We buy for a national civil protection agency. Floods and landslides cut off villages every year, and we will tender for a flat-packed cardboard fixed-wing delivery drone, with its launching equipment, to bring them medical stores.

1. Carry 3 kg of dense stores, such as saline or blood, filling up to 3.2 litres. Rigid parcels are 100 to 180 mm long, and at most 150 mm wide and 95 mm high. Unloading is by hand on the ground, without tools.
2. Fly at least 35 km with that load, at 50 km/h or more.
3. Run on 22.2 V six-cell packs, which our depots charge. The motor may draw 750 W, the limit of our test bench.
4. Need no runway. Two people set up and launch within a plot of 30 x 5 m. Landing is on short grass or bare soil.
5. Withstand a 3 g pull-up at full load, and a 5 g shock along the aircraft at launch and landing.
6. The airframe ships unassembled on 800 x 600 mm half pallets, and no rigid piece of it may be larger. Launching equipment may be 2.5 m long, as our vans are.
7. Everything except the cargo weighs no more than 12 kg.
8. The crew can make both the launching equipment and the motor safe while they work, with the electronics on for checks, and can launch from clear of the wing.
9. Work in light rain, from 0 to 40 °C.
10. An airframe may be scrapped after a few flights. Its electronics, motor and servos must move to the next one with hand tools.
11. Bought components are standard types, so that we can tender for spares every year.
12. We expect 1,200 sets a year, at no more than 2,500 euros a set, tooling included.

---

**What 3 kg and no runway ask for**

I start from mass. An airframe of 2.7 kg, a 1.1 kg battery and 3 kg of cargo fly at 6.8 kg, or 67 N. The slower this can fly, the smaller the launcher, so I want area. The half pallet limits each piece, and I choose foam board 4.5 mm thick, with waxed paper faces, in 510 x 760 mm sheets. One sheet folded round a leading edge gives a panel 497 mm wide with a 360 mm chord. Its developed length is about 746 mm, so the sheet is nearly used up.

Four panels make a 2 m wing, and with the elevons the area is 0.82 m². At 12 m/s the lift coefficient is 67 / (0.5 x 1.225 x 144 x 0.82) = 0.93, which I take as the stall. Two panels would halve the area, raise the stall to 17 m/s and double the launch energy.

A conventional tail would sit about 2.5 chords back, on a 900 mm boom, longer than the pallet's 800 mm side, with more surfaces to build. I leave it out: a straight wing with two elevons and a fin does the job with two servos. The price is a narrow balance range.

Moulded foam would give a smoother wing, but the price has to carry the tooling. Steel-rule dies cut, score and press the board, and the buyer folds it by hand. Plywood parts are laser-cut from flat stock with no tooling at all.

**A folded skin that bends like a beam**

I don't trust the skin alone against buckling, so each panel wraps a frame: spruce caps of 9 x 5 mm above and below two board webs, with board ribs. One rib stands over each launch rail. At the centre a 6 mm plywood joiner, 40 mm high, carries the bending. In a 3 g pull-up each half lifts 100 N at about 0.49 m, or 49 N m. Where the joiner is slotted for the wing's peg, its section modulus is 1,550 mm³, which gives 32 MPa before the wing's own weight relieves it. A glued joint has to prove that in test.

The wing must come off to load cargo, without tools. Four rubber bands hold it over two beech dowels. The loaded fuselage pulls with 48 N m about the trailing edge; new bands hold about 56. As bands age, I add a plywood peg that enters the front bulkhead and can hold the leading edge down alone: 48 N m / 0.372 m = 130 N. That bends it at 9 MPa, and plywood breaks above 40.

**Where the cargo sits**

The bay lies under the wing and offers at most 200 x 175 x 106 mm. Two plywood stops drop into notched combs on the walls and into the keel, and the wing keeps them in. At 5 g the cargo pushes with 3 x 9.81 x 5 = 147 N; I design for 150.

The battery stands on edge in the nose, where its place sets the empty balance at 77 mm behind the leading edge. With cargo centred at 84 mm, the balance is (3.8 x 77 + 3 x 84) / 6.8 = 80 mm. I estimate the neutral point at 90 mm, so the margin is only 2.4% of the mean chord. That is why the notches for parcels up to 180 mm pair off about one fixed centre.

**Getting to flying speed in two metres**

A hand throw would need 0.5 x 6.8 x 12² = 490 J, or 330 N over 1.5 m of arm; nobody does that. A carriage on rails would take energy too, and would have to be stopped at the end. So the wing's flat underside slides directly on two rails 660 mm apart, with the fuselage between them.

The rails are 25.4 mm square aluminium tube, 2,226 mm long, rising at 18.7 degrees. Shock cord pulls through a leader over a spool, with 300 N falling to 260. Over the 1.8 m run the cord shortens by 1.7 m, which gives about 480 J; 6.8 kg at 10.5 m/s takes 375, and climb, friction and the cord itself take the rest. At mid-span each rail carries about 60 N: 27 MPa, and 11 mm of sag.

The line pulls a hook under the chin, open to the rear, so the ring drops off when the aircraft overtakes it. The hook is 3 mm aluminium, and as a curved beam its claw sees about 95 MPa. It is glued down on the keel and tabbed into tray, bulkhead and firewall, so that the pull spreads through plywood before it reaches the board. The line crosses the propeller's disc, so the motor starts only after the ring has gone.

A panic snap holds the cocked cord through a strop, and a line draws its sleeve from behind the launcher. The sleeve frees the cord after 8 mm; a safety pin stops it after 0.6.

**Power and control**

A 340 Kv outrunner turns a 15 x 8 inch propeller directly. On a full pack it takes 29 A at 25.2 V, about 730 W. It gives about 0.028 N m per ampere, so 0.8 N m against the 0.78 that the propeller asks at 7,400 rpm. That leaves almost nothing over, so full power is for the climb. Cruise needs much less.

At 25 m/s, with a hinge coefficient of 0.3, an elevon needs 0.3 N m. A standard servo gives 0.5 N m, and a 24 mm arm on a 36 mm horn makes that 0.75 at the hinge.

Power leads are 12 AWG, and the openings on the arming lead's way pass its XT60 plug, so the user solders nothing. The arming link is a loop above the nose: pulling it cuts the motor and leaves the electronics on. But the loop stands only about 57 mm behind the propeller's disc and within its sweep, so a motor that starts unbidden can cut the hand that holds it. Before release the link must move behind the wing, and what its longer leads do to the balance, to the receiver's compass in the tail and to the controller, which may need an extra capacitor, has to be worked out. The model still has the link above the nose. One six-pole plug serves both servos. Air enters above the motor, passes the controller and leaves under the tail.

**Building and changing it**

Spars and ribs are glued in the open, the harness is laid in, and the skins are folded round them. The nose frame is built and wired round the hook before the shell is folded up. The nose box, deck and motor follow. In service the battery lifts out through a hatch with the wing on. The power board has four screws, each servo clamp two, the motor mount four, and the other units sit on pads.

**Against the list**

1. Cargo: room is met, at 3.7 litres, and so is unloading: bands, wing plug, wing and stops come off by hand. Flight with 3 kg is to be tested, since the 2.4% balance margin rests on an estimated neutral point. Stores lighter than 0.81 kg a litre fill the bay before they reach 3 kg.
2. Range: to be tested. The pack holds 178 Wh. Using 80% of it over 35 minutes at 60 km/h allows 244 W, which needs a lift-to-drag ratio of about 7.6 if the drive is 60% efficient.
3. Supply: met for the 22.2 V pack. The 730 W rest on an estimated propeller load and lie only 3% under the limit, so they are to be tested.
4. Site: the equipment takes about 23 m by the wing's 2 m, so the plot is met. How two people stretch the cord to 300 N and shackle it is still to be worked out; it may need a pulley or a winch, which the model lacks. The loaded aircraft leaves the rails at 10.5 m/s and passes its stall speed only within the next 600 mm, still on the cord; that needs flight tests, and before them a sum of the speed left once the motor has started. On landing two plywood skids take the ground, but a blade that stops upright reaches 107 mm below the nose skid and may break. That stays open: either a folding propeller replaces this one, or the buyer agrees to count propellers as spares, which I have yet to ask.
5. Loads: to be tested. The bands' margin is 17% when new. At 5 g only the cargo's push has a sum so far; what holds the battery and the wing needs one too.
6. Packing: met, with 510 x 760 mm sheets and 2.23 m rails.
7. Mass: to be tested. The pieces come to about 9.2 kg, though I had budgeted 8. The 10 m of 14 mm shock cord are 1.5 litres, so about 1.5 kg more, and the leads, the ropes, the anchors' buried shanks and any pulley or winch must stay within the 1.3 kg that remain.
8. Safety: met for the launching equipment, by the pin and the release line. Not yet met for the motor: the arming link cuts it off, but lies too near the propeller.
9. Weather: to be tested, above all the cooling at 40 °C and the cut edges of the board in rain.
10. Reuse: met, with hex keys, a small spanner and a bar for the propeller's nut; the autopilot needs new gel pads.
11. Standard types: met for servos, power plugs, bearings and screws. The motor's 340 Kv winding and a panic snap with a hole for its pin narrow the choice, and are to be confirmed with suppliers.
12. Price: not costed. Before release, parts, dies and work must be priced for 1,200 sets a year against the 2,500 euros. Die-cut board, laser-cut plywood, stock tube and standard drive parts all serve it.

design.py (build123d, millimetres) builds the pieces and their assembly, and ends with product, the parts list, where each made piece names the folder of its shop programs. Its other words: bodies: what moves as one, the first standing still; joins: how the copies of a body hold; joints: a tree, each at 0 in the pose drawn; stops: copies that meet at the end of a range; loops: pins that close a linkage; cables: drawn only; order: each copy with the way it comes from, and how far; show: about six seconds of the product at work; stands: false if it is held, hung or bolted down; mounted: what a wall, door or bench holds; carries: the load of its use; yearly: how many are made in a year; spec: the ratings, loads, sizes and flows of such a product; drives: what moves each axis; tools: tool points with their payload; balances: it walks, flies, swims or balances. Part 1 of 4:

FILE: design.py
"""Aircraft: x to the right, y forward, z up, from the wing's leading edge and underside at the centre.
Launcher: x to the right, y up the rails, z square to them, from the top of the rails' low ends."""
from math import acos, atan2, cos, degrees, dist, radians, sin, tan, tau

from build123d import *


def sind(angle):
    return sin(radians(angle))


def cosd(angle):
    return cos(radians(angle))


def tand(angle):
    return tan(radians(angle))


LEFT, RIGHT = SIDES = (-1, 1)
ON_BASE = (Align.CENTER, Align.CENTER, Align.MIN)
UNDER_TOP = (Align.CENTER, Align.CENTER, Align.MAX)

BOARD = 4.5
# The dies score V-grooves in the inner face along every fold, and at the tight ones press the outer face down to the board's middle, on ramps that strain it by 1%.
# So the outer paper keeps its length in folding, and stays whole: the blanks ship flat, and are folded by hand with glue in the grooves.
FOLD = 2 * BOARD  # outside radius; a fold is drawn as one even bend of full thickness, up to 2.7 fuller outside than the pressed one
PLY, THICK_PLY, THIN_PLY = 3, 6, 1.5
TAPE, TAPE_WIDTH = 0.2, 48

# Wing: four panels, each one sheet folded round the leading edge
PANEL, CHORD, DEPTH, DIHEDRAL = 497, 360, 50, 1.4
NOSE_RADIUS, CROWN_RADIUS = 18, 200
RISE, FALL = 20, 10  # slopes of the upper skin ahead of the crown and behind it
ROOT_GAP = 1.25  # the inner panels meet at the crown and open toward the underside
TRAILING_GAP = 0.1
RISE_FLAT = (DEPTH - NOSE_RADIUS * (1 + cosd(RISE)) - CROWN_RADIUS * (1 - cosd(RISE))) / sind(RISE)
CROWN_FRONT = -NOSE_RADIUS * (1 - sind(RISE)) - RISE_FLAT * cosd(RISE) - CROWN_RADIUS * sind(RISE)
HINGE_Z = BOARD + TRAILING_GAP + BOARD * cosd(FALL)
FALL_FLAT = (DEPTH - CROWN_RADIUS * (1 - cosd(FALL)) - HINGE_Z) / sind(FALL)
CROWN_REAR = -CHORD + FALL_FLAT * cosd(FALL) + CROWN_RADIUS * sind(FALL)
SPAR_Y = (CROWN_FRONT + CROWN_REAR) / 2
CAP_WIDTH, CAP_HEIGHT = 2 * BOARD, 5
WEB_HEIGHT = DEPTH - 2 * BOARD - 2 * CAP_HEIGHT
JOINER_HEIGHT, CENTRE_JOINER, OUTER_JOINER = 40, 280, 160
PANEL_RIBS, ROOT_RIB_X, RIB_TAB = (200, 325), 106, 12  # one stands over each rail, the root's under the bands
RIB_STATIONS = (*PANEL_RIBS, *[2 * PANEL - x for x in PANEL_RIBS])  # the outer panels take the same webs, turned round
SPACER_FRONT, SPACER_REAR = -325, -345
LEAD_NOTCH_Y, LEAD_NOTCH = -236, (12, 24)  # where the servo leads leave the wing
PAD, PAD_WIDTH, PAD_LIP, PAD_LAP = 1, 50, 5, 28  # formed pads spread the bands' pull over both edges of the wing, at 0.05 MPa or less
NOSE_PAD_X, PAD_X = 110, 77  # on the leading edge, and on the trailing one

# Elevons: two sections each, so that they fit the flat pack
ELEVON_ROOT, ELEVON_TIP = 104, 2 * PANEL + BOARD
ELEVON_CHORDS = (64, 44)
ELEVON_THROW = 20
ELEVON_DOWN = {LEFT: 0, RIGHT: 18}
HINGE_GAP, HINGE_LAND, HINGE_LAP = 0.6, 1, 18
HINGE_Y = -CHORD - HINGE_GAP / 2

# Servo linkage, under each wing root
LINK_X = 116
SERVO_CASE = (38, 40.5, 20)  # standard servo: height along the shaft, length, width
SERVO_LUGS, SERVO_LUG_AT, SERVO_OFFSET, SERVO_FACE = 54, 10, 10, 7
SERVO_Y, SERVO_Z = -268, BOARD - SERVO_CASE[2] / 2
SERVO_MID_Y = SERVO_Y - SERVO_OFFSET + SERVO_CASE[1] / 2
SEAT_SIZE = (PANEL_RIBS[0] - ROOT_RIB_X - BOARD, 66)  # from rib to rib
SEAT_X = (PANEL_RIBS[0] + ROOT_RIB_X) / 2
SADDLE, SADDLE_X, SADDLE_FOOT, SADDLE_BITE = (10, 1.5), 148, 9, 0.2  # a clamp holds each servo on its seat, and unscrews from outside
SADDLE_PITCH = SERVO_CASE[1] + 2 * SADDLE[1] + SADDLE_FOOT
SERVO_PLUG, SERVO_SOCKET, SERVO_SOCKET_X = (3, 8, 14), (6, 11, 13), 184  # its own short lead plugs in beside it, flush with the skin
ARM, HORN, HORN_SET_BACK, LEVER = 24, 36, 3, 2
HORN_PAD, HORN_BASE, HORN_BASE_Y, HORN_PITCH = (22, 32), (16, 20, 1.5), -22, 11
BACKPLATE = 4.5  # the horn is screwed through two spacers, which keep the foam from crushing
CLEVIS, CLEVIS_WIDTH, ROD_D, ROD_THREAD, ROD_ENGAGED = 22, 6, 2, 14, 8  # M2 clevises with lock nuts
LINK = dist((HINGE_Y - HORN_SET_BACK, HINGE_Z - HORN), (SERVO_Y, SERVO_Z - ARM))
ROD_LENGTH = round(LINK - 2 * (CLEVIS - ROD_ENGAGED))

# Fuselage shell: one sheet folded to a trough, its rear flaps drawn in to the fin
HALF_WIDTH, BELLY, SHELL_FRONT, WAIST = 98, -116, 62, -297
INSIDE, FLOOR = HALF_WIDTH - BOARD, BELLY + BOARD
SILL = (INSIDE - ROOT_GAP) * tand(DIHEDRAL)
WEDGE, RAMP = 21, 17
WEDGE_LENGTH = (INSIDE - BOARD * cosd(WEDGE)) / sind(WEDGE)
RAMP_LENGTH = 222
FRONT_BULKHEAD_Y = 12  # its rear face
REAR_BULKHEAD_Y, WALL_TAB, WALL_TAB_Z = -208, 24, -72  # between its two layers; its tabs lie flush in both walls
EAR_DEPTH, BULKHEAD_TAB, BULKHEAD_TAB_X = 22, 30, 52
VENT_D, VENT_X, VENT_Y = 18, 34, -370  # cooling air outlets in the ramp

# Cargo bay. The neutral point lies 90 behind the leading edge; the aircraft balances at 77 empty, and at 80 with 3 kg at CARGO_Y.
# Two stops, set against the parcel's ends in notches of equal number, keep it there; each 10 that it lies off that place is 4.4 of balance.
# The longest parcel, 200 x 175 x 106 or 3.7 litres, lies between the rear stop and the front bulkhead, and balances the aircraft at 82.
PARCELS = range(80, 201, 20)  # the lengths that the stops take
BAY_FRONT, BAY_REAR = FRONT_BULKHEAD_Y, REAR_BULKHEAD_Y + BOARD
CARGO_Y, CARGO_KG, CARGO_FORCE = -84, 3, 150  # N on a stop, at the launch's 5 g
STOPS_Y = [CARGO_Y + ahead * (PARCELS[-3] + PLY) / 2 for ahead in (-1, 1)]  # where the two stand
STOP_TOP, STOP_EAR, STOP_FOOT, STOP_TAB, COMB_HEIGHT = -1, 12, 44, 14, 19  # the wing keeps the stops in their notches
CARGO_STRAP_PITCH, STRAP_SLOT_X = 44, 62
STRAP_WIDTH, STRAP = 20, 1.2

# Nose box: a sleeve over the shell, its flaps drawn in to the firewall
NOSE_HALF, NOSE_BELLY, SHOULDER = HALF_WIDTH + BOARD, BELLY - BOARD, 69
NOSE_REAR_TOP, NOSE_REAR_BOTTOM = 2, 24
CHEEK_ANGLE, CHIN_ANGLE = 46, 29
DECK_Z, DECK_SLOPE = 10, 21  # underside of the nose deck at the shoulder
HATCH_LENGTH, HATCH_HINGE, HATCH_OPEN, HATCH_GRIP = 102, 23, 100, 0.6  # behind and ahead of the shoulder; its hinge and swing
TONGUE, TONGUE_Y = 20, -40
FIREWALL_Y, FIREWALL_HALF, FIREWALL_BOTTOM = 134, 28, -78
FIREWALL = 2 * PLY
FIREWALL_FACE = FIREWALL_Y + FIREWALL
FIREWALL_TOP = DECK_Z - (FIREWALL_FACE - SHOULDER) * tand(DECK_SLOPE)
DECK_LENGTH = (FIREWALL_FACE - SHOULDER) / cosd(DECK_SLOPE) - 2
AIR_SLOT, AIR_SLOT_Z = (24, 6), -24  # cooling air inlet
SLOT_PLAY, SEAM = 0.3, 0.4

# Fin: two layers of board, whose keel runs on in line from the belly
FIN_FRONT, FIN_TOP = -362, 330
FIN_TIP = (-448, -608)
FIN_HEEL = (-673, -62)
FIN_TOE_Z, FIN_TAPE = -106, 220

# Wing fixing. In a 3 g pull-up the loaded fuselage hangs on the wing with 48 N m about its trailing edge; four new bands of 50 N hold 56.
# A peg in the front bulkhead keeps the leading edge down: with no help from the bands it takes 130 N, at 9 MPa in bending and 7 in bearing.
PEG_HEIGHT, PEG_TIP, PEG_PLAY = 14, FRONT_BULKHEAD_Y + PLY + 4, 1
WING_TILT, WING_DRAW = 6, 8  # the wing comes off by lifting its trailing edge so many degrees, and drawing it back so far
DOWEL_D = 8
FRONT_DOWEL, FRONT_DOWEL_LENGTH = (28, -8), 236
REAR_DOWEL, REAR_DOWEL_LENGTH = (-378, -14), 176
DOUBLER, DOUBLER_HEAD, DOUBLER_SLOT = 36, 10, (10, DOWEL_D + SLOT_PLAY)  # plywood seats for the rear dowel
BAND_WIDTH, BAND = 5, 2  # both strands of a stretched band, drawn as one
STRAIGHT_BAND_X, CROSSED_BAND_X = (111.2, 81.5), (105.4, -75.6)  # on the front dowel, on the rear one

# Tow hook: under the chin, and open to the rear. It lies 204 ahead of the loaded centre of gravity and 74 below it, in line with the pull at the rails' end;
# so the aircraft leaves with neutral elevons at 10 degrees of attack or less, and does not rear when empty.
TOW_FORCE = 300  # N; the loaded aircraft leaves the rails at 10.5 m/s, and passes its stall speed, 12 m/s, within the next 600 mm
TOW_HOOK, HOOK_THICK, HOOK_RADIUS, HOOK_THROAT, HOOK_SLOPE = (124, -104), 3.04, 13.5, 7, 22  # 95 MPa in the claw, which stays above the belly's line
HOOK_LAP, HOOK_TAB_Y, HOOK_EAR, HOOK_EAR_Z = 14, 76, (10, 6), -64  # its lap with the front beam, its tab in the tray, its ear in the firewall
HOOK_SLOT = HOOK_THICK + SLOT_PLAY
RING_RADIUS, RING_WIRE, TOW_ANGLE = 12.5, 5, 23  # the line draws the ring into the claw, so far ahead of straight down

# Belly: two ramped skids take the touch-down; a keel joins them
KEEL_WIDTH, KEEL_ARM, KEEL_REAR = 34, 162, -288  # two plies, together as thick as the board, let into the belly
SKID, NOSE_SKID = (48, 6, 28, 24), (22, 15, 14, 12)  # length, depth, ramp and tab
SKID_Y, NOSE_SKID_Y = KEEL_REAR + SKID[0] / 2, 48

# Nose frame, of plywood: the front bulkhead and two beams lead the hook's pull and the landing's blow to plates on the walls, and carry the battery's tray
FRAME_HALF, FRAME_TOP = INSIDE - PLY, 8
REAR_BEAM_Y, FRONT_BEAM_Y, BEAM_TAB, FENCE = 36.5, 57, 16, 8
FINGERS_Z = (-60, -92)  # the side plates' tabs in the bulkhead's edges
DUCT, DUCT_X, DUCT_Z = (22, 11), 52, -95  # through both beams; an XT60 passes it
RISER_X, RISER_Y = 39, 102  # the same opening in the tray
TRAY_Z, TRAY_TAB, TRAY_TAB_X = FIREWALL_BOTTOM, 20, 61
TRAY_TOP, TRAY_SIDE_TAB = TRAY_Z + PLY, ((REAR_BEAM_Y + FRONT_BEAM_Y) / 2, 14)  # its place and length
BRACE_X, BRACE_TAB, BRACE_TOP, BRACE_POST = 23.5, 16, -56, 20  # low beside the motor controller, where the fingers grip it
LEDGE, LEDGE_Y, LEDGE_TAB, DECK_SCREW_PITCH = (62, 17), 57.5, 8, 24  # on the braces' posts; the nose deck is screwed to it
MOUNT_BARREL, M3_HOLE = 4.2, 3.4  # of a blind nut; for a screw

# Drive: 4238 outrunner with four M3 on a 25 circle and an M6 nose; 15 x 8 inch propeller
THRUST_Z = -48
MOTOR_D, MOTOR_LENGTH, MOTOR_BASE, MOTOR_CIRCLE, MOTOR_SHAFT = 42, 36, 7, 25, 5
MOUNT_THICK, MOUNT_HOLES, MOUNT_ARM = 2.28, (36, 44), 9  # cross mount: the motor comes off from outside
PROP_RADIUS, PROP_PITCH, PROP_HUB, PROP_HUB_D, PROP_ANGLE = 190, 203, 10, 24, -47
BLADE = ((7, 14, 5), (30, 20, 5), (60, 29, 3.8), (90, 30, 3), (120, 25, 2.3), (150, 18, 1.7), (175, 11, 1.2), (PROP_RADIUS, 5, 0.8))  # radius, chord, thickness
SPINNER_D, SPINNER_LENGTH = 26, 23

# Battery: it stands on edge in the nose, which sets the empty balance, and is lifted out through the hatch
BATTERY, BATTERY_PLAY, BATTERY_PAD, BATTERY_PAD_X, BATTERY_STRAP_X = (146, 50, 68), 1, (20, 44, 2), 60, 37
BATTERY_Y, BATTERY_Z = REAR_BEAM_Y + PLY / 2 + BATTERY_PLAY + BATTERY[1] / 2, TRAY_TOP + BATTERY_PAD[2]
RIBBON, BIGHT, STRAP_SLOT = 0.5, 10, (STRAP_WIDTH + 2, 2.5)
BATTERY_STOP_Y, BATTERY_STOP = BATTERY_Y + BATTERY[1] / 2 + BATTERY_PLAY, (140, 45)  # its rear face; width and height
BRACE_TAB_Y = (BATTERY_STOP_Y + PLY + FIREWALL_Y) / 2 - 4

# Avionics. Power board and autopilot face forward from the front bulkhead; with the battery out, their plugs and screws lie open under the hatch.
# The board unscrews with its leads, and the other units lift off their pads, for the next airframe
AVIONICS_Y, AVIONICS_Z = FRONT_BULKHEAD_Y + PLY, -39.5
PCB, PCB_X, PCB_HOLES, STANDOFF = (92, 54, 1.6), -38, (84, 46), 5
XT60, XT60_WALL, XT60_PITCH = (15.5, 8, 8), 0.8, 7.2
XT60_FLANGE, XT60_SCREWS, XT60_WAY = (34, 16, 3), 25, (18, 10)  # of the arming socket; an opening that passes a plug
LEADS_X, INLET_Y, OUTLET_Y, LEAD_HOLE = 28, 11, -18.5, 3  # where the pack inlet's lead and the arming lead are soldered into the power board
INLET_AT, PACK_LEAD_X = (20, 6), 60  # the pack's inlet lies above the front dowel
PCB_HEADERS = {"power": (-41, -9), "servo supply": (-41, 9)}
AUTOPILOT, AUTOPILOT_X, GEL, GEL_PITCH = (44, 46, 14), 49, (8, 8, 3), 30  # on its gel it swings at 38 Hz, far under the propeller's 123
LEAD_PLUG, PLUG_GRIP, PLUG_DEPTH = (10, 4, 8), 0.02, 4
PORTS = {"servos": (13, 1), "receiver": (0, 1), "radio": (-13, 1), "servo supply": (13, -1), "power": (0, -1), "throttle": (-13, -1)}  # up the right or left edge
UNIT_PAD = (24, 24, 2)
CONTROLLER, CONTROLLER_Z, CONTROLLER_PORT = (28, 42, 11), -53, 11
RECEIVER, RECEIVER_AT = (25, 25, 9), (22, -402)
RADIO, RADIO_AT = (46, 26, 10), (-40, -78)
LEAD_SOCKET, WING_PLUG, WING_SOCKET_Z = (23, 11, 12), (20, 8, 18), -27  # one plug serves both servos; it stands free of the wall
WAY_X, WAY_LOW, WAY_DEPTH = 88.6, -49, 8.5  # the signal leads run along the wall, under the comb and through a notch in each bulkhead
AIR_WAY, AIR_WAY_Z, AIR_WINDOW = (80, 20), -30, (64, 28)
POWER_CORE, SERVO_CORE = 4.4, 1.3  # over the insulation of 12 and 22 AWG
ARMING_X, ARMING_Y, ARMING_SUNK, ARMING_LOOP = 22, 37, 8, 62  # the arming loop's two ends on the nose deck, and its height

# Launcher: two bolted rails on two riveted frames, all of 1 inch square tube
TUBE, TUBE_WALL = 25.4, 1.6
GAUGE, RAIL_LENGTH = 660, 2226
FRONT_LEG_Y, REAR_LEG_Y = 2190, 113
FRONT_LEG, REAR_LEG = 994, 290
CROSSBAR = GAUGE - TUBE
UPPER_BAR_Z = -324
RAIL_SLOPE = degrees(atan2(FRONT_LEG - REAR_LEG, FRONT_LEG_Y - REAR_LEG_Y))
GUSSET, GUSSET_THICK, GUSSET_RIVETS = 100, 2.28, (42, 84)
RIVET_D, RIVET_HOLE, GUSSET_HOLE = 4.8, 4.9, 5.1
RIVET_LENGTH, PLATE_RIVET_LENGTH = 8, 10  # ISO 15977: they grip up to 4 and 4 to 6; gusset and wall are 3.9, cheek plate and wall 4.6
PLATE_THICK, PLATE_DEPTH, LEG_BOLT_Z, BOLT_HOLE = 3.04, 96, -70, 6.6
PLATE_KNEE, BOLT_EDGE, BOLT_PITCH = 65, 13, 104
REAR_PLATE, FRONT_PLATE = (-PLATE_KNEE, PLATE_KNEE), (-142, 16)  # the cheek plates' ends, from the leg's line
PLATE_RIVETS_Z = (-36, -86)  # they fix each cheek plate to its leg without play
SLEEVE_D, SLEEVE_WALL, SLEEVE_HOLE, SLEEVE_LENGTH = 9.525, 1.5, 9.6, TUBE - TUBE_WALL  # pushed in through one wall, round each bolt
GUY_EYE_Z = -112
EYE_RADIUS, EYE_SHANK = 9, 35
SPOOL_D, SPOOL_BARREL, SPOOL_WIDTH, SPOOL_FLANGE, SPOOL_BORE = 80, 58, 32, 3, 49
BEARING_BORE, BEARING_D, BEARING_WIDTH, INNER_RING_D = 40, 52, 7, 44  # two 6808
SPOOL_SEAT, JOURNAL_D, JOURNAL_LENGTH, LEAD_IN = BEARING_D - 0.08, BEARING_BORE - 0.03, 8, 0.5
HUB_D, HUB_LENGTH, HUB_SQUARE, HUB_STEP = 50, 27, 25.8, 1
ANCHOR_D, ANCHOR_EYE, ANCHOR_WIRE, EYE_HEIGHT = 50, 14, 7, 24
GUY_ANCHOR_Y, TOW_ANCHOR_Y = -920, 2900  # the tow line's anchor stands much further ahead
HOLD_ANCHOR_Y, TETHER, STROP, SPLICE = -400, 400, 950, 100  # the shackle on its tether holds a strop, which is spliced into the leader so far from the ring
# The shackle is a panic snap: a sleeve, drawn back along the tether, frees the bail's tail. At 300 N the tail presses on it with 60, and it slides with 35
SHACKLE_EYE, SHACKLE_BODY, SHACKLE_WIRE, SHACKLE_PLAY = 8, (16, 6), 4, 0.15
SHACKLE_TAIL, SHACKLE_HINGE, SHACKLE_OPEN = 40, (-5.5, 74), 100
CATCH, CATCH_WALL, CATCH_RING, CATCH_LAP, CATCH_TRAVEL = 18, 1.2, 4, 8, 10  # the sleeve's length, wall and ring; how far it covers the tail, and how far it slides
# An R-clip through the body, close behind the sleeve, locks the cocked shackle until all hands are clear of the wing
SAFETY_WIRE, SAFETY_HOLE, SAFETY_PLAY = 2, 2.2, 0.5
SAFETY_AT = (4.5, SHACKLE_TAIL + CATCH_LAP - CATCH - SAFETY_PLAY - SAFETY_HOLE / 2)
SAFETY_LENGTH, SAFETY_LOOP, SAFETY_NECK, SAFETY_HUMP, SAFETY_HUMP_AT = 32, 4, 2.4, 4.4, 14  # its straight leg and loop; its sprung leg, which closes round the body's edge
RELEASE_END = (640, -500, 260)  # the release line runs on to the operator's hand

# Launch: the wing slides up the rails, then the aircraft rotates off them
AIRBORNE_AT, AIRBORNE_TURN = (-7, 1796, 235), (9.2, 7.4, 1.1)  # place; pitch, bank and yaw against the rails
ON_RAILS_Z = -(CROSSBAR / 2 - ROOT_GAP) * tand(DIHEDRAL) + 0.05
LOWEST_Y, START_Y, END_Y = 480, 800, 2600  # of the wing's leading edge
RING_DROP = 400  # so far the aircraft has overtaken the ring when the motor starts


def spot(frame, x=0, y=0, z=0):
    """A point of that frame, in the product's coordinates."""
    return list((frame * Pos(x, y, z)).position)


def way(frame, x=0, y=0, z=0):
    """A direction of that frame, in the product's coordinates."""
    return list(((frame * Pos(x, y, z)).position - frame.position).normalized())


# ---------------------------------------------------------------- wing

def crown_point(centre_y, lean, inset):
    """On a crown arc, where the skin faces so many degrees forward of upright."""
    return centre_y + (CROWN_RADIUS - inset) * sind(lean), DEPTH - CROWN_RADIUS + (CROWN_RADIUS - inset) * cosd(lean)


def nose_point(lean, inset):
    return -NOSE_RADIUS + (NOSE_RADIUS - inset) * sind(lean), NOSE_RADIUS + (NOSE_RADIUS - inset) * cosd(lean)


def slope_point(ahead, inset):
    """On the rear slope of the upper skin, so far ahead of the trailing edge."""
    return -CHORD + ahead * cosd(FALL) + inset * sind(FALL), HINGE_Z + ahead * sind(FALL) - inset * cosd(FALL)


def skin_line(inset, short=0):
    """The section's line at a depth under the outer face, from the lower trailing edge round to the upper one."""
    with BuildLine() as line:
        Line((-CHORD, inset), nose_point(180, inset))
        ThreePointArc(nose_point(180, inset), nose_point(90, inset), nose_point(RISE, inset))
        Line(nose_point(RISE, inset), crown_point(CROWN_FRONT, RISE, inset))
        ThreePointArc(*[crown_point(CROWN_FRONT, lean, inset) for lean in (RISE, RISE / 2, 0)])
        Line(crown_point(CROWN_FRONT, 0, inset), crown_point(CROWN_REAR, 0, inset))
        ThreePointArc(*[crown_point(CROWN_REAR, -lean, inset) for lean in (0, FALL / 2, FALL)])
        Line(crown_point(CROWN_REAR, -FALL, inset), slope_point(short, inset))
    return line.line


def skin_section(outer, inner, short=0):
    outside, inside = skin_line(outer, short), skin_line(inner, short)
    with BuildSketch(Plane.YZ) as section:
        with BuildLine():
            add([outside, inside])
            Line((-CHORD, outer), (-CHORD, inner))
            Line(slope_point(short, outer), slope_point(short, inner))
        make_face()
    return section.sketch


def airfoil(inset, rear=-CHORD, front=0):
    """The closed section at that depth, between two stations of the chord."""
    outline = skin_line(inset)
    with BuildSketch(Plane.YZ) as section:
        with BuildLine():
            add(outline)
            Line((-CHORD, inset), slope_point(0, inset))
        make_face()
        with Locations(((rear + front) / 2, 0)):
            Rectangle(front - rear, 4 * DEPTH, mode=Mode.INTERSECT)
    return section.sketch


def make_outer_panel():
    with BuildPart() as panel:
        extrude(skin_section(0, BOARD), amount=PANEL / 2, both=True)
    return panel.part


def nose_sector():
    """The leading edge's arc, from its centre."""
    with BuildSketch(Plane.YZ) as sector:
        with BuildLine():
            ThreePointArc(*[nose_point(lean, 0) for lean in (180, 90, RISE)])
            Polyline(nose_point(RISE, 0), (-NOSE_RADIUS, NOSE_RADIUS), nose_point(180, 0))
        make_face()
    return sector.sketch


def inner_panel(side):
    """From the root outward. Its leading edge stops short for the peg; its underside opens for the servo, its clamp and its socket, and for half of the leads' way."""
    height, length, _ = SERVO_CASE
    with BuildPart() as panel:
        extrude(skin_section(0, BOARD), amount=PANEL, dir=(side, 0, 0))
        extrude(nose_sector(), amount=THICK_PLY / 2, dir=(side, 0, 0), mode=Mode.SUBTRACT)
        with BuildSketch():
            for x, size in ((LINK_X + SERVO_FACE + height / 2, (height + 0.5, length + 0.5)), (LINK_X + SERVO_FACE + SERVO_LUG_AT, (5, SERVO_LUGS + 1)),
                            (SADDLE_X, (SADDLE[0] + 1, SADDLE_PITCH + SADDLE_FOOT + 1)), (SERVO_SOCKET_X, (SERVO_SOCKET[0] + 1, SERVO_SOCKET[1] + 1))):
                with Locations((side * x, SERVO_MID_Y)):
                    Rectangle(*size)
            with Locations((0, LEAD_NOTCH_Y)):
                Rectangle(2 * LEAD_NOTCH[0], LEAD_NOTCH[1])
        extrude(amount=BOARD, mode=Mode.SUBTRACT)
    return panel.part


def make_left_inner_panel():
    return inner_panel(LEFT)


def make_right_inner_panel():
    return inner_panel(RIGHT)


def make_tip_cap():
    with BuildPart() as cap:
        extrude(airfoil(0), amount=BOARD / 2, both=True)
    return cap.part


def make_nose_rib():
    """Its tab stands in the spar's front web"""
    with BuildPart() as rib:
        extrude(airfoil(BOARD, rear=SPAR_Y + CAP_WIDTH / 2), amount=BOARD / 2, both=True)
        with Locations((0, SPAR_Y + BOARD / 2, DEPTH / 2)):
            Box(BOARD, BOARD, RIB_TAB)
    return rib.part


def make_root_rib():
    """A nose rib that stands on the centre joiner"""
    with BuildPart() as rib:
        extrude(airfoil(BOARD, rear=SPAR_Y + CAP_WIDTH / 2 + THICK_PLY), amount=BOARD / 2, both=True)
    return rib.part


def make_wing_peg():
    """A nose rib on the centre seam, tabbed into the joiner; two root ribs widen its glue line, and its tongue enters the front bulkhead"""
    rear = SPAR_Y + CAP_WIDTH / 2 + THICK_PLY
    rib, nose = airfoil(BOARD, rear=rear), nose_sector()
    with BuildPart() as peg:
        extrude(rib, amount=THICK_PLY / 2, both=True)
        extrude(nose, amount=THICK_PLY / 2, both=True)
        with BuildSketch(Plane.YZ) as tongue:
            with Locations((-NOSE_RADIUS, 0)):
                Rectangle(NOSE_RADIUS + PEG_TIP, PEG_HEIGHT, align=(Align.MIN, Align.MIN))
            chamfer(tongue.vertices().group_by(Axis.X)[-1], 2)
            with Locations((rear - THICK_PLY / 2, DEPTH / 2)):
                Rectangle(THICK_PLY, RIB_TAB)
        extrude(amount=THICK_PLY / 2, both=True)
        with BuildSketch(Plane.YZ):
            with Locations((rear + 30, DEPTH / 2 - 1)):
                SlotOverall(40, 16)
        extrude(amount=THICK_PLY, both=True, mode=Mode.SUBTRACT)
    return peg.part


def make_rear_rib():
    with BuildPart() as rib:
        extrude(airfoil(BOARD, rear=SPACER_FRONT, front=SPAR_Y - CAP_WIDTH / 2), amount=BOARD / 2, both=True)
        with BuildSketch(Plane.YZ):
            with Locations((SPAR_Y - 55, DEPTH / 2 - 3)):
                SlotOverall(70, 14)
        extrude(amount=BOARD, both=True, mode=Mode.SUBTRACT)
        with Locations((0, SPAR_Y - BOARD / 2, DEPTH / 2)):  # tab in the spar's rear web
            Box(BOARD, BOARD, RIB_TAB)
    return rib.part


def make_trailing_spacer():
    with BuildPart() as spacer:
        extrude(airfoil(BOARD, rear=SPACER_REAR, front=SPACER_FRONT), amount=PANEL / 2, both=True)
    return spacer.part


def make_spar_cap():
    with BuildPart() as cap:
        Box(PANEL, CAP_WIDTH, CAP_HEIGHT)
    return cap.part


def make_spar_web():
    with BuildPart() as web:
        Box(PANEL, BOARD, WEB_HEIGHT)
        with Locations(*[(x - PANEL / 2, 0) for x in (ROOT_RIB_X, *PANEL_RIBS)]):
            Box(BOARD, BOARD, RIB_TAB, mode=Mode.SUBTRACT)
    return web.part


def make_centre_joiner():
    """Sets the dihedral and carries the root's bending across the centre seam"""
    low, rise = (DEPTH - JOINER_HEIGHT) / 2, CENTRE_JOINER / 2 * tand(DIHEDRAL)
    with BuildPart() as joiner:
        with BuildSketch(Plane.XZ):
            Polygon((0, low), (CENTRE_JOINER / 2, low + rise), (CENTRE_JOINER / 2, low + rise + JOINER_HEIGHT), (0, low + JOINER_HEIGHT), align=None)
            mirror(about=Plane.YZ)
            with Locations(*[(side * x, DEPTH / 2 + x * tand(DIHEDRAL)) for side in SIDES for x in (70, 112)]):
                SlotOverall(32, 16, mode=Mode.SUBTRACT)
            with Locations((0, DEPTH / 2)):  # for the peg's tab
                Rectangle(THICK_PLY + SLOT_PLAY, RIB_TAB + SLOT_PLAY, mode=Mode.SUBTRACT)
        extrude(amount=-THICK_PLY)
    return joiner.part


def make_outer_joiner():
    with BuildPart() as joiner:
        with BuildSketch(Plane.XZ):
            RectangleRounded(OUTER_JOINER, JOINER_HEIGHT, 3)
            with GridLocations(OUTER_JOINER / 2 + 10, 0, 2, 1):
                SlotOverall(46, 16, mode=Mode.SUBTRACT)
        extrude(amount=-PLY)
    return joiner.part


def make_servo_seat():
    """Holds the clamp's two blind nuts, and the harness's socket"""
    with BuildPart() as seat:
        with BuildSketch():
            RectangleRounded(*SEAT_SIZE, 5)
            with Locations((SADDLE_X - SEAT_X, 0)):
                Circle(13, mode=Mode.SUBTRACT)
                with GridLocations(0, SADDLE_PITCH, 1, 2):
                    Circle((MOUNT_BARREL + SLOT_PLAY) / 2, mode=Mode.SUBTRACT)
            with Locations((SERVO_SOCKET_X - SEAT_X, 0)):
                Rectangle(SERVO_SOCKET[0] + SLOT_PLAY, SERVO_SOCKET[1] + SLOT_PLAY, mode=Mode.SUBTRACT)
        extrude(amount=PLY)
    return seat.part


def make_seam_tape():
    with BuildPart() as tape:
        extrude(skin_section(-TAPE, 0, short=HINGE_LAP), amount=TAPE_WIDTH / 2, both=True)
    return tape.part


def wing_half(side):
    return Location((side * ROOT_GAP, 0, 0), (0, -side * DIHEDRAL, 0))


def make_centre_tape():
    section = wing_half(RIGHT) * skin_section(-TAPE, 0)
    with BuildPart() as tape:
        extrude(section, amount=TAPE_WIDTH / 2, both=True)
        split(bisect_by=Plane.YZ)
        mirror(about=Plane.YZ)
        with Locations((0, LEAD_NOTCH_Y, 0)):
            Box(2 * LEAD_NOTCH[0], LEAD_NOTCH[1], BOARD, mode=Mode.SUBTRACT)
        Box(THICK_PLY + SLOT_PLAY, 2 * NOSE_RADIUS, 2 * PEG_HEIGHT + SLOT_PLAY, mode=Mode.SUBTRACT)  # slit for the peg
    return tape.part


def arc_point(centre, radius, lean, along=0):
    """On an arc of the section, or so far forward along its tangent there."""
    return centre[0] + radius * sind(lean) + along * cosd(lean), centre[1] + radius * cosd(lean) - along * sind(lean)


def pad(centre, radius, front, rear):
    """A strip that lies on an arc and runs on straight at both ends; front and rear: the lean there, and the straight length."""
    with BuildPart() as strip:
        with BuildSketch(Plane.YZ):
            with BuildLine():
                for face in (radius, radius + PAD):
                    ThreePointArc(*[arc_point(centre, face, lean) for lean in (front[0], (front[0] + rear[0]) / 2, rear[0])])
                for lean, along in (front, (rear[0], -rear[1])):
                    Polyline(arc_point(centre, radius, lean), arc_point(centre, radius, lean, along),
                             arc_point(centre, radius + PAD, lean, along), arc_point(centre, radius + PAD, lean))
            make_face()
        extrude(amount=PAD_WIDTH / 2, both=True)
    return strip.part


def make_nose_pad():
    return pad((-NOSE_RADIUS, NOSE_RADIUS), NOSE_RADIUS, (90, PAD_LIP), (RISE, RISE_FLAT))


def make_band_pad():
    """Its lip, folded over the trailing edge, stiffens it where the bands turn down."""
    return pad(slope_point(0, PAD), PAD, (-FALL, PAD_LAP), (-90, PAD_LIP))


def band(front_x, rear_x, over=0):
    """A rubber band drawn from the front dowel over the wing to the rear one; it rides `over` another at the centre."""
    def lifted(y, z, lean, lift=0):
        x = front_x + (rear_x - front_x) * -y / CHORD
        return x, y, z + max(abs(x) - ROOT_GAP, 0) * tand(DIHEDRAL) + lift, lean

    def on_dowel(x, dowel, lean):
        return x, dowel[0] + DOWEL_D / 2 * sind(lean), dowel[1] + DOWEL_D / 2 * cosd(lean), lean

    crossing = CHORD * -rear_x / (front_x - rear_x) / cosd(FALL) if rear_x < 0 else FALL_FLAT / 2
    stations = [on_dowel(front_x, FRONT_DOWEL, 47),
                *[lifted(*nose_point(lean, -PAD - TAPE), lean) for lean in (47, 33, RISE)], lifted(*crown_point(CROWN_FRONT, RISE, -PAD - TAPE), RISE),
                *[lifted(*crown_point(CROWN_FRONT, lean, -TAPE), lean) for lean in (15, 10, 5, 0)],
                *[lifted(*crown_point(CROWN_REAR, -lean, -TAPE), -lean) for lean in (0, 5, FALL)],
                *[lifted(*slope_point(crossing + step, -TAPE), -FALL, lift) for step, lift in ((30, 0), (12, over), (-12, over), (-30, 0))],
                lifted(*slope_point(PAD_LAP + 2, -PAD), -FALL), *[lifted(*arc_point(slope_point(0, PAD), 2 * PAD, -lean), -lean) for lean in (FALL, 48)],
                on_dowel(rear_x, REAR_DOWEL, -48)]
    with BuildPart() as rubber:
        for x, y, z, lean in stations:
            with BuildSketch(Plane((x, y, z), x_dir=(1, 0, 0), z_dir=(0, -cosd(lean), sind(lean)))):
                Rectangle(BAND_WIDTH, BAND, align=(Align.CENTER, Align.MIN))
        loft(ruled=True)
        for x, dowel in ((front_x, FRONT_DOWEL), (rear_x, REAR_DOWEL)):
            with Locations(Location((x, *dowel), (0, 90, 0))):
                Cylinder(DOWEL_D / 2 + BAND + 0.4, BAND_WIDTH + 0.6)
                Cylinder(DOWEL_D / 2 + 0.02, BAND_WIDTH + 2, mode=Mode.SUBTRACT)
    return rubber.part


def make_right_band():
    return band(*STRAIGHT_BAND_X)


def make_left_band():
    return mirror(band(*STRAIGHT_BAND_X), Plane.YZ)


def make_lower_cross_band():
    return band(*CROSSED_BAND_X)


def make_upper_cross_band():
    return mirror(band(*CROSSED_BAND_X, over=BAND), Plane.YZ)


# ---------------------------------------------------------------- elevons and their linkage

def elevon_chord(x):
    root, tip = ELEVON_CHORDS
    return root + (tip - root) * (x - ELEVON_ROOT) / (ELEVON_TIP - ELEVON_ROOT)


def horn_screws(side):
    return [(side * LINK_X + offset * HORN_PITCH / 2, HORN_BASE_Y) for offset in (-1, 1)]


def elevon(side, inner, outer):
    """One section, hanging from its hinge line; the front edge is bevelled underneath so that it can droop."""
    front, bevel = -HINGE_GAP / 2, BOARD - HINGE_LAND
    with BuildPart() as board:
        with BuildSketch():
            Polygon((side * inner, front), (side * outer, front), (side * outer, -elevon_chord(outer)), (side * inner, -elevon_chord(inner)), align=None)
            if inner == ELEVON_ROOT:
                with Locations(*horn_screws(side)):
                    Circle(BOARD / 2, mode=Mode.SUBTRACT)
        extrude(amount=BOARD, dir=(0, 0, -1))
        chamfer(board.edges().filter_by(Axis.X).group_by(Axis.Z)[0].sort_by(Axis.Y)[-1], bevel)
    return board.part


def make_left_inner_elevon():
    return elevon(LEFT, ELEVON_ROOT, PANEL)


def make_right_inner_elevon():
    return elevon(RIGHT, ELEVON_ROOT, PANEL)


def make_left_outer_elevon():
    return elevon(LEFT, PANEL, ELEVON_TIP)


def make_right_outer_elevon():
    return elevon(RIGHT, PANEL, ELEVON_TIP)


def make_elevon_tape():
    """Wrapped round the trailing edge over the joint of the two sections."""
    rear = -elevon_chord(PANEL - TAPE_WIDTH / 2)
    with BuildPart() as tape:
        with BuildSketch(Plane.YZ):
            Polygon((-HINGE_LAP, 0), (-HINGE_LAP, TAPE), (rear - TAPE, TAPE), (rear - TAPE, -BOARD - TAPE), (-BOARD, -BOARD - TAPE),
                    (-BOARD, -BOARD), (rear, -BOARD), (rear, 0), align=None)
        extrude(amount=TAPE_WIDTH / 2, both=True)
    return tape.part


def hinge_tape(front_slope, rear_slope, lap, length):
    """A strip across a hinge line; its two laps rise from the line at these angles."""
    crease = (front_slope - rear_slope) / 2
    thick = TAPE / cosd((front_slope + rear_slope) / 2)
    with BuildPart() as tape:
        with BuildSketch(Plane.YZ):
            Polygon((-lap * cosd(rear_slope), lap * sind(rear_slope)), (0, 0), (lap * cosd(front_slope), lap * sind(front_slope)),
                    (lap * cosd(front_slope) - TAPE * sind(front_slope), lap * sind(front_slope) + TAPE * cosd(front_slope)),
                    (-thick * sind(crease), thick * cosd(crease)),
                    (-lap * cosd(rear_slope) + TAPE * sind(rear_slope), lap * sind(rear_slope) + TAPE * cosd(rear_slope)), align=None)
        extrude(amount=length / 2, both=True)
    return tape.part


def make_left_hinge_tape():
    return hinge_tape(FALL, -ELEVON_DOWN[LEFT], HINGE_LAP, ELEVON_TIP - ELEVON_ROOT)


def make_right_hinge_tape():
    return hinge_tape(FALL, -ELEVON_DOWN[RIGHT], HINGE_LAP, ELEVON_TIP - ELEVON_ROOT)


def make_horn_pad():
    with BuildPart() as pad:
        with BuildSketch():
            RectangleRounded(*HORN_PAD, 3)
            with GridLocations(HORN_PITCH, 0, 2, 1):
                Circle(1.2, mode=Mode.SUBTRACT)
        extrude(amount=THIN_PLY)
    return pad.part


def make_horn():
    """Nylon control horn, drawn from the hinge line."""
    top = -BOARD - THIN_PLY
    with BuildPart() as horn:
        with BuildSketch(Plane.XY.offset(top)):
            with Locations((0, HORN_BASE_Y)):
                RectangleRounded(*HORN_BASE[:2], 2)
                with GridLocations(HORN_PITCH, 0, 2, 1):
                    Circle(1.1, mode=Mode.SUBTRACT)
        extrude(amount=-HORN_BASE[2])
        with BuildSketch(Plane.YZ):
            Polygon((HORN_BASE_Y - HORN_BASE[1] / 2, top - 1), (-HORN_SET_BACK - 3.4, -HORN - 1), (-HORN_SET_BACK + 3.4, -HORN + 1),
                    (HORN_BASE_Y + HORN_BASE[1] / 2, top - 1), align=None)
            with Locations((-HORN_SET_BACK, -HORN)):
                Circle(3.6)
            with Locations((-HORN_SET_BACK, -HORN), (-HORN_SET_BACK - 3, -HORN + 5)):
                Circle(ROD_D / 2 + 0.05, mode=Mode.SUBTRACT)
        extrude(amount=LEVER / 2, both=True)
    return horn.part


def make_horn_backplate():
    with BuildPart() as plate:
        with BuildSketch():
            SlotOverall(HORN_BASE[0] + 1, 7)
        extrude(amount=1.5)
        with GridLocations(HORN_PITCH, 0, 2, 1):
            Cylinder(2.4, BACKPLATE, align=ON_BASE)
            Hole(1)
    return plate.part


def make_horn_spacer():
    return washer(2.2, BOARD, BOARD)


def make_servo_case():
    """Lies on its side; the output is at the origin, with the case toward +x."""
    height, length, width = SERVO_CASE
    with BuildPart() as case:
        with BuildSketch(Plane.YZ.offset(SERVO_FACE)):
            with Locations((length / 2 - SERVO_OFFSET, 0)):
                RectangleRounded(length, width, 1.5)
        extrude(amount=height)
        with BuildSketch(Plane.YZ.offset(SERVO_FACE + SERVO_LUG_AT)):
            with Locations((length / 2 - SERVO_OFFSET, 0)):
                RectangleRounded(SERVO_LUGS, width - 2, 1.5)
                with GridLocations(48, 10, 2, 2):
                    Circle(2, mode=Mode.SUBTRACT)
        extrude(amount=1.25, both=True)
        with BuildSketch(Plane.YZ.offset(SERVO_FACE)):
            Circle(5.2)
        extrude(amount=-3)
        with BuildSketch(Plane.YZ):
            Circle(3.03)
        extrude(amount=SERVO_FACE + 8, mode=Mode.SUBTRACT)
    return case.part


def make_servo_clamp():
    """A saddle across the case, with its feet on the seat; it is drawn unsprung, a little into the case."""
    (width, wall), (_, length, depth), hanging = SADDLE, SERVO_CASE, (Align.CENTER, Align.MAX)
    with BuildPart() as clamp:
        with BuildSketch(Plane.YZ):
            Rectangle(SADDLE_PITCH + SADDLE_FOOT, wall, align=hanging)
            Rectangle(length + 2 * wall, depth - SADDLE_BITE + wall, align=hanging)
            Rectangle(length, depth - SADDLE_BITE, align=hanging, mode=Mode.SUBTRACT)
        extrude(amount=width / 2, both=True)
        with GridLocations(0, SADDLE_PITCH, 1, 2):
            Hole(M3_HOLE / 2)
    return clamp.part


def make_servo_arm():
    """The servo's output shaft with its arm, which hangs toward -z."""
    with BuildPart() as arm:
        with BuildSketch(Plane.YZ):
            Polygon((-4, 0), (-3, -ARM), (3, -ARM), (4, 0), align=None)
            with Locations((0, -ARM)):
                Circle(3)
            with Locations((0, -ARM), (0, -ARM + 5), (0, -ARM + 10)):
                Circle(ROD_D / 2 + 0.05, mode=Mode.SUBTRACT)
        extrude(amount=LEVER / 2, both=True)
        with BuildSketch(Plane.YZ):
            Circle(4.5)
        extrude(amount=SERVO_FACE - 3.2, both=True)
        with BuildSketch(Plane.YZ):
            Circle(3)
        extrude(amount=SERVO_FACE + 7.8)
    return arm.part


def make_clevis():
    """Its pin lies along x through the origin; the M2 barrel points to +y."""
    with BuildPart() as clevis:
        with BuildSketch(Plane.YZ):
            SlotCenterToCenter(CLEVIS - 12, 5)
        extrude(amount=CLEVIS_WIDTH / 2, both=True)
        with BuildSketch(Plane.YZ):
            with Locations((7, 0)):
                Rectangle(12, 5)
        extrude(amount=CLEVIS_WIDTH / 2, both=True)
        with BuildSketch(Plane.YZ):
            with Locations((-5.5, 0)):
                Rectangle(5, 6)
            Circle(ROD_D / 2 - 0.03)
        extrude(amount=CLEVIS_WIDTH, both=True, mode=Mode.SUBTRACT)
        Box(LEVER + 0.3, 18, 6, mode=Mode.SUBTRACT)
        with BuildSketch(Plane.XZ.offset(-CLEVIS)):
            Circle(2.4)
        extrude(amount=CLEVIS - 12)
        with BuildSketch(Plane.XZ.offset(-CLEVIS)):
            Circle(ROD_D / 2)
        extrude(amount=ROD_ENGAGED + 3, mode=Mode.SUBTRACT)
    return clevis.part


def make_pushrod():
    with BuildPart() as rod:
        Cylinder(ROD_D / 2, ROD_LENGTH, rotation=(90, 0, 0))
    return rod.part


def linkage(side):
    """Where the horn's and the arm's pins lie (y, z), and how far the arm has turned."""
    down = ELEVON_DOWN[side]
    horn = (HINGE_Y - HORN_SET_BACK * cosd(down) + HORN * sind(down), HINGE_Z - HORN_SET_BACK * sind(down) - HORN * cosd(down))
    reach = dist(horn, (SERVO_Y, SERVO_Z))
    swing = degrees(atan2(horn[0] - SERVO_Y, SERVO_Z - horn[1]) + acos((reach**2 + ARM**2 - LINK**2) / (2 * reach * ARM)))
    return horn, (SERVO_Y + ARM * sind(swing), SERVO_Z - ARM * cosd(swing)), swing


# ---------------------------------------------------------------- fuselage

def fold(edge, angle, start, end):
    """A fold inward along the y axis of the plane `edge`, which lies on the outer face: its section, its axis and the flap's plane."""
    with BuildSketch(Plane(edge.origin, x_dir=edge.y_dir, z_dir=edge.x_dir)) as section:
        with Locations(((start + end) / 2, BOARD / 2)):
            Rectangle(abs(end - start), BOARD)
    axis = Axis(edge.origin + edge.z_dir * FOLD, -edge.y_dir)
    flap = Plane(edge.from_local_coords((FOLD * sind(angle), 0, FOLD * (1 - cosd(angle)))),
                 x_dir=edge.x_dir * cosd(angle) + edge.z_dir * sind(angle), z_dir=edge.z_dir * cosd(angle) - edge.x_dir * sind(angle))
    return section.sketch, axis, flap


def set_back(angle):
    """From a fold's sharp corner to where its radius ends."""
    return FOLD * tand(angle / 2)

def trough(half, belly, corner, ahead, wall, side_angle, side_length, floor_angle, floor_length, top):
    """A sheet folded to a U, whose walls and floor run on as flaps that close in from `corner` on, toward ahead (+1 or -1 in y).
    wall: the rest of the wall's outline (y, z), from its top at the fold round to its foot; top(y): the height of the side flaps' edge."""
    start = corner - ahead * set_back(side_angle)
    foot, open_end = belly + FOLD, wall[-1][0]
    floor_corner = set_back(floor_angle) - set_back(side_angle)
    side_top = top(corner + ahead * set_back(side_angle) * cosd(side_angle))

    def floor_height(along):
        return belly + (along * cosd(side_angle) - BOARD * sind(side_angle) - floor_corner) * tand(floor_angle)

    def floor_half(along):
        return half - SEAM - BOARD / cosd(side_angle) - (floor_corner + along * cosd(floor_angle)) * tand(side_angle)

    skirt = BOARD + 0.5  # the side flap hangs below its fold, to close the corner
    side_knee = ((FOLD - skirt) / tand(floor_angle) + BOARD * sind(side_angle) + floor_corner) / cosd(side_angle)
    side_outline = [(set_back(side_angle), foot), (set_back(side_angle) + 1, foot - skirt), (side_knee, foot - skirt), (side_length, floor_height(side_length)),
                    (side_length, top(corner + ahead * side_length * cosd(side_angle))), (set_back(side_angle), side_top)]
    floor_knee = (floor_half(0) - half + FOLD) / (cosd(floor_angle) * tand(side_angle))
    floor_outline = [(set_back(floor_angle), 0), (floor_length, 0), (floor_length, floor_half(floor_length)),
                     (floor_knee, half - FOLD), (set_back(floor_angle), half - FOLD)]
    chine, chine_axis, _ = fold(Plane((half - FOLD, 0, belly), x_dir=(1, 0, 0), z_dir=(0, 0, 1)), 90, start, open_end)
    side_fold, side_axis, side_flap = fold(Plane((half, start, 0), x_dir=(0, ahead, 0), z_dir=(-1, 0, 0)), side_angle, -ahead * foot, -ahead * side_top)
    floor_fold, floor_axis, floor_flap = fold(Plane((0, start, belly), x_dir=(0, ahead, 0), z_dir=(0, 0, 1)), floor_angle, 0, -ahead * (half - FOLD))
    with BuildPart() as sheet:
        with BuildSketch(Plane.XY.offset(belly)):
            Polygon((0, start), (half - FOLD, start), (half - FOLD, open_end), (0, open_end), align=None)
        extrude(amount=BOARD, dir=(0, 0, 1))
        revolve(chine, chine_axis, 90)
        with BuildSketch(Plane.YZ.offset(half)):
            Polygon((start, foot), (start, side_top), *wall, align=None)
        extrude(amount=BOARD, dir=(-1, 0, 0))
        revolve(side_fold, side_axis, side_angle)
        with BuildSketch(side_flap):
            Polygon(*[(along - set_back(side_angle), -ahead * z) for along, z in side_outline], align=None)
        extrude(amount=BOARD, dir=side_flap.z_dir)
        revolve(floor_fold, floor_axis, floor_angle)
        with BuildSketch(floor_flap):
            Polygon(*[(along - set_back(floor_angle), -ahead * x) for along, x in floor_outline], align=None)
        extrude(amount=BOARD, dir=floor_flap.z_dir)
        mirror(about=Plane.YZ)
    return sheet.part, side_flap, floor_flap


def keel_outline():
    with BuildSketch() as outline:
        with Locations((0, SHELL_FRONT)):
            Rectangle(KEEL_WIDTH, SHELL_FRONT - KEEL_REAR, align=(Align.CENTER, Align.MAX))
            Rectangle(KEEL_ARM, SHELL_FRONT - NOSE_REAR_BOTTOM, align=(Align.CENTER, Align.MAX))
        fillet(outline.vertices().group_by(Axis.Y)[1].sort_by(Axis.X)[1:3], 6)
    return outline.sketch


def stop_stations():
    """The front bulkhead itself is the last one ahead."""
    return [min(CARGO_Y, BAY_FRONT - length / 2) + ahead * (length + PLY) / 2 for ahead in (-1, 1) for length in PARCELS][:-1]


def keel_ply(thickness, stop_slots=()):
    """Runs from skid to skid, and holds the cargo stops' feet"""
    with BuildPart() as keel:
        extrude(keel_outline(), amount=thickness)
        for y, (*_, tab) in ((SKID_Y, SKID), (NOSE_SKID_Y, NOSE_SKID)):
            with Locations((0, y)):
                Box(THICK_PLY + SLOT_PLAY, tab + SLOT_PLAY, thickness, align=ON_BASE, mode=Mode.SUBTRACT)
        for y in stop_slots:
            with Locations((0, y)):
                Box(STOP_TAB + SLOT_PLAY, PLY + SLOT_PLAY, thickness, align=ON_BASE, mode=Mode.SUBTRACT)
    return keel.part


def make_keel():
    return keel_ply(PLY, stop_stations())


def make_keel_sole():
    return keel_ply(THIN_PLY)


def skid(length, depth, ramp, tab):
    """Ramped at the front, so that nothing on the ground can catch it; its tab stands in the keel."""
    half = length / 2
    with BuildPart() as runner:
        with BuildSketch(Plane.YZ) as outline:
            Polygon((-half, 0), (-half + 2, -depth), (half - ramp, -depth), (half, -0.5), (half, 0), align=None)
            fillet(outline.vertices().group_by(Axis.Y)[0], 3)
            Rectangle(tab, BOARD, align=(Align.CENTER, Align.MIN))
        extrude(amount=THICK_PLY / 2, both=True)
    return runner.part


def make_skid():
    return skid(*SKID)


def make_nose_skid():
    return skid(*NOSE_SKID)


def make_shell():
    folded, wedge, ramp = trough(HALF_WIDTH, BELLY, WAIST, -1, [(SHELL_FRONT, SILL), (SHELL_FRONT, BELLY + FOLD)],
                                 WEDGE, WEDGE_LENGTH, RAMP, RAMP_LENGTH, lambda y: SILL)
    keel = keel_outline()
    with BuildPart() as shell:
        add(folded)
        for y, width in ((FRONT_BULKHEAD_Y + PLY / 2, PLY), (REAR_BULKHEAD_Y, 2 * BOARD)):  # notches for the bulkheads' ears
            with Locations((0, y, SILL)):
                Box(2 * NOSE_HALF, width, EAR_DEPTH, align=UNDER_TOP, mode=Mode.SUBTRACT)
        with Locations((0, REAR_BULKHEAD_Y, WALL_TAB_Z)):
            Box(2 * NOSE_HALF, 2 * BOARD, WALL_TAB, mode=Mode.SUBTRACT)
        with BuildSketch(Plane.XY.offset(BELLY)):
            add(keel)
            with Locations((BULKHEAD_TAB_X, REAR_BULKHEAD_Y)):
                Rectangle(BULKHEAD_TAB, 2 * BOARD)
        extrude(amount=BOARD, mode=Mode.SUBTRACT)
        with Locations(Location((0, *FRONT_DOWEL), (0, 90, 0))):
            Cylinder(DOWEL_D / 2, FRONT_DOWEL_LENGTH, mode=Mode.SUBTRACT)
        with BuildSketch(ramp):  # the fin's slot, and the air outlets
            with Locations(((ramp.origin.Y - FIN_FRONT) / cosd(RAMP), 0)):
                Rectangle(RAMP_LENGTH, 2 * BOARD, align=(Align.MIN, Align.CENTER))
            with Locations(*[((ramp.origin.Y - VENT_Y) / cosd(RAMP), side * VENT_X) for side in SIDES]):
                Circle(VENT_D / 2)
        extrude(amount=BOARD, dir=ramp.z_dir, mode=Mode.SUBTRACT)
        with BuildSketch(wedge):  # the rear dowel passes the wedge at a slant
            with Locations(((wedge.origin.Y - REAR_DOWEL[0]) / cosd(WEDGE) + BOARD / 2 * tand(WEDGE), REAR_DOWEL[1])):
                SlotOverall(DOWEL_D / cosd(WEDGE) + BOARD * tand(WEDGE), DOWEL_D)
        extrude(amount=BOARD, dir=wedge.z_dir, mode=Mode.SUBTRACT)
        split(bisect_by=Plane.YZ)
        mirror(about=Plane.YZ)
    return shell.part


def deck_height(y):
    return DECK_Z - (y - SHOULDER) * tand(DECK_SLOPE)


def cheek_half(y):
    """From the centre to a cheek's inner face."""
    return NOSE_HALF - BOARD / cosd(CHEEK_ANGLE) - (y - SHOULDER) * tand(CHEEK_ANGLE)


def chin_height(y):
    """Of the chin's inner face."""
    return NOSE_BELLY + BOARD / cosd(CHIN_ANGLE) + (y - SHOULDER + set_back(CHEEK_ANGLE) - set_back(CHIN_ANGLE)) * tand(CHIN_ANGLE)


def make_nose_box():
    cheek_length = (NOSE_HALF - BOARD * cosd(CHEEK_ANGLE) - FIREWALL_HALF) / sind(CHEEK_ANGLE)
    chin_length = (FIREWALL_BOTTOM - BOARD * cosd(CHIN_ANGLE) - NOSE_BELLY) / sind(CHIN_ANGLE)
    wall = [(SHELL_FRONT, deck_height(SHELL_FRONT)), (NOSE_REAR_TOP, deck_height(NOSE_REAR_TOP)), (NOSE_REAR_TOP, SILL), (NOSE_REAR_BOTTOM, NOSE_BELLY + FOLD)]
    folded, _, chin = trough(NOSE_HALF, NOSE_BELLY, SHOULDER, 1, wall, CHEEK_ANGLE, cheek_length, CHIN_ANGLE, chin_length, deck_height)
    with BuildPart() as nose:
        add(folded)
        with Locations(Location((0, *FRONT_DOWEL), (0, 90, 0))):
            Cylinder(DOWEL_D / 2, FRONT_DOWEL_LENGTH, mode=Mode.SUBTRACT)
        with Locations((0, NOSE_SKID_Y, NOSE_BELLY)):
            Box(THICK_PLY + SLOT_PLAY, NOSE_SKID[0] + SLOT_PLAY, BOARD, align=ON_BASE, mode=Mode.SUBTRACT)
        with BuildSketch(chin):  # the hook's slot
            with Locations(((TOW_HOOK[0] - HOOK_RADIUS - SEAM - chin.origin.Y) / cosd(CHIN_ANGLE), 0)):
                Rectangle(chin_length, BOARD, align=(Align.MIN, Align.CENTER))
        extrude(amount=BOARD, dir=chin.z_dir, mode=Mode.SUBTRACT)
    return nose.part


def deck_outline(*stations, inset=0):
    """The nose's top between stations along its slope, from the shoulder."""
    edge = [(NOSE_HALF - inset - max(y, 0) * cosd(DECK_SLOPE) * tand(CHEEK_ANGLE), y) for y in stations]
    return edge + [(-x, y) for x, y in edge[::-1]]


def deck_screws():
    """Two hold the deck on its ledge, and two the arming socket."""
    return [(side * DECK_SCREW_PITCH / 2, LEDGE_Y) for side in SIDES] + [(ARMING_X + side * XT60_SCREWS / 2, ARMING_Y) for side in SIDES]


def make_nose_deck():
    """The front of the nose's top, which carries the arming link and the hatch; it unscrews to uncover the motor controller."""
    with BuildPart() as deck:
        with BuildSketch():
            Polygon(*deck_outline(HATCH_HINGE, DECK_LENGTH), align=None)
            with Locations((ARMING_X, ARMING_Y)):  # round the socket and its screws' heads
                SlotOverall(XT60_SCREWS + 8, XT60[1] + 1, mode=Mode.SUBTRACT)
            with Locations((-ARMING_X, ARMING_Y)):
                RectangleRounded(*XT60_WAY, 2, mode=Mode.SUBTRACT)
            with Locations(*deck_screws()[:2]):
                Circle(3.5, mode=Mode.SUBTRACT)
        extrude(amount=BOARD)
    return deck.part


def make_socket_plate():
    """Under the nose deck, between the cheeks; it takes the screws, and the hand's pull on the arming plug"""
    with BuildPart() as plate:
        with BuildSketch() as outline:
            Polygon(*deck_outline(HATCH_HINGE + 4, LEDGE_Y + LEDGE[1] / 2, inset=BOARD / cosd(CHEEK_ANGLE) + 1), align=None)
            fillet(outline.vertices(), 3)
            with Locations((ARMING_X, ARMING_Y)):
                Rectangle(XT60[0] + SLOT_PLAY, XT60[1] + SLOT_PLAY, mode=Mode.SUBTRACT)
            with Locations((-ARMING_X, ARMING_Y)):
                RectangleRounded(*XT60_WAY, 2, mode=Mode.SUBTRACT)
            with Locations(*deck_screws()):
                Circle(M3_HOLE / 2, mode=Mode.SUBTRACT)
        extrude(amount=PLY)
    return plate.part


def make_deck_ledge():
    with BuildPart() as ledge:
        with BuildSketch():
            RectangleRounded(*LEDGE, 2)
            with GridLocations(2 * BRACE_X, 0, 2, 1):
                Rectangle(PLY + SLOT_PLAY, LEDGE_TAB + SLOT_PLAY, mode=Mode.SUBTRACT)
            with GridLocations(DECK_SCREW_PITCH, 0, 2, 1):
                Circle((MOUNT_BARREL + SLOT_PLAY) / 2, mode=Mode.SUBTRACT)
        extrude(amount=PLY)
    return ledge.part


def make_hatch():
    """The rear of the nose's top, which uncovers the whole battery and reaches over the wing's leading edge."""
    with BuildPart() as hatch:
        with BuildSketch():
            Polygon(*deck_outline(-HATCH_LENGTH, 0, HATCH_HINGE - HINGE_GAP), align=None)
            with Locations((60, -HATCH_LENGTH + 28)):  # finger slot
                SlotOverall(32, 12, mode=Mode.SUBTRACT)
        extrude(amount=BOARD)
    return hatch.part


def make_hatch_tongue():
    """Wedges between the nose box's walls and keeps the hatch shut"""
    with BuildPart() as tongue:
        Box(2 * (HALF_WIDTH + HATCH_GRIP), TONGUE, BOARD, align=UNDER_TOP)
    return tongue.part


def make_hatch_tape():
    return hinge_tape(0, 0, 9, 136)


def bulkhead_outline(top):
    """Fits between the shell's walls, with two ears that drop into their notches, and a way for the leads under each."""
    ears = SILL - EAR_DEPTH
    with BuildSketch(Plane.XZ) as outline:
        with Locations((0, FLOOR)):
            Rectangle(2 * INSIDE, ears - FLOOR, align=(Align.CENTER, Align.MIN))
        fillet(outline.vertices().group_by(Axis.Y)[0], FOLD - BOARD)
        with Locations(*[(side * INSIDE, ears) for side in SIDES]):
            Rectangle(2 * WAY_DEPTH, ears - WAY_LOW, align=(Align.CENTER, Align.MAX), mode=Mode.SUBTRACT)
        with Locations((0, ears)):
            Rectangle(2 * HALF_WIDTH, top - ears, align=(Align.CENTER, Align.MIN))
    return outline.sketch


def corners(pitches):
    return [(across * pitches[0] / 2, up * pitches[1] / 2) for across in (-1, 1) for up in (-1, 1)]


def make_front_bulkhead():
    """Takes the wing's peg and the hook's tail, and carries the avionics on its front"""
    with BuildPart() as bulkhead:
        extrude(bulkhead_outline(deck_height(AVIONICS_Y)), amount=PLY, dir=(0, 1, 0))
        with BuildSketch(Plane.XZ):
            with Locations((0, -PEG_PLAY)):
                Rectangle(THICK_PLY + SLOT_PLAY, PEG_PLAY + PEG_HEIGHT + SLOT_PLAY / 2, align=(Align.CENTER, Align.MIN))
            with Locations((0, DUCT_Z)):
                Rectangle(HOOK_SLOT, BEAM_TAB + SLOT_PLAY)
            with Locations(*[(side * INSIDE, z) for side in SIDES for z in FINGERS_Z]):
                Rectangle(2 * PLY + SLOT_PLAY, BEAM_TAB + SLOT_PLAY)
            with Locations(*[(PCB_X + x, AVIONICS_Z + z) for x, z in corners(PCB_HOLES)]):
                Circle((MOUNT_BARREL + SLOT_PLAY) / 2)
            with Locations((PCB_X, AVIONICS_Z), *[(side * INSIDE / 2, TRAY_Z - 10) for side in SIDES]):  # the cooling air leaves behind the board and under it
                SlotOverall(*AIR_WINDOW)
        extrude(amount=-PLY, mode=Mode.SUBTRACT)
    return bulkhead.part


def make_rear_bulkhead():
    """One of two glued layers; it stays clear of the wing, which lies on the sills alone"""
    with BuildPart() as bulkhead:
        extrude(bulkhead_outline(-0.5), amount=BOARD, dir=(0, 1, 0))
        with Locations(*[(side * BULKHEAD_TAB_X, BOARD / 2, BELLY) for side in SIDES]):
            Box(BULKHEAD_TAB, BOARD, BOARD, align=ON_BASE)
        with Locations((0, BOARD / 2, WALL_TAB_Z)):
            Box(2 * HALF_WIDTH, BOARD, WALL_TAB)
        with BuildSketch(Plane.XZ):  # passes the cooling air
            with Locations((0, AIR_WAY_Z)):
                SlotOverall(*AIR_WAY)
        extrude(amount=-BOARD, mode=Mode.SUBTRACT)
    return bulkhead.part
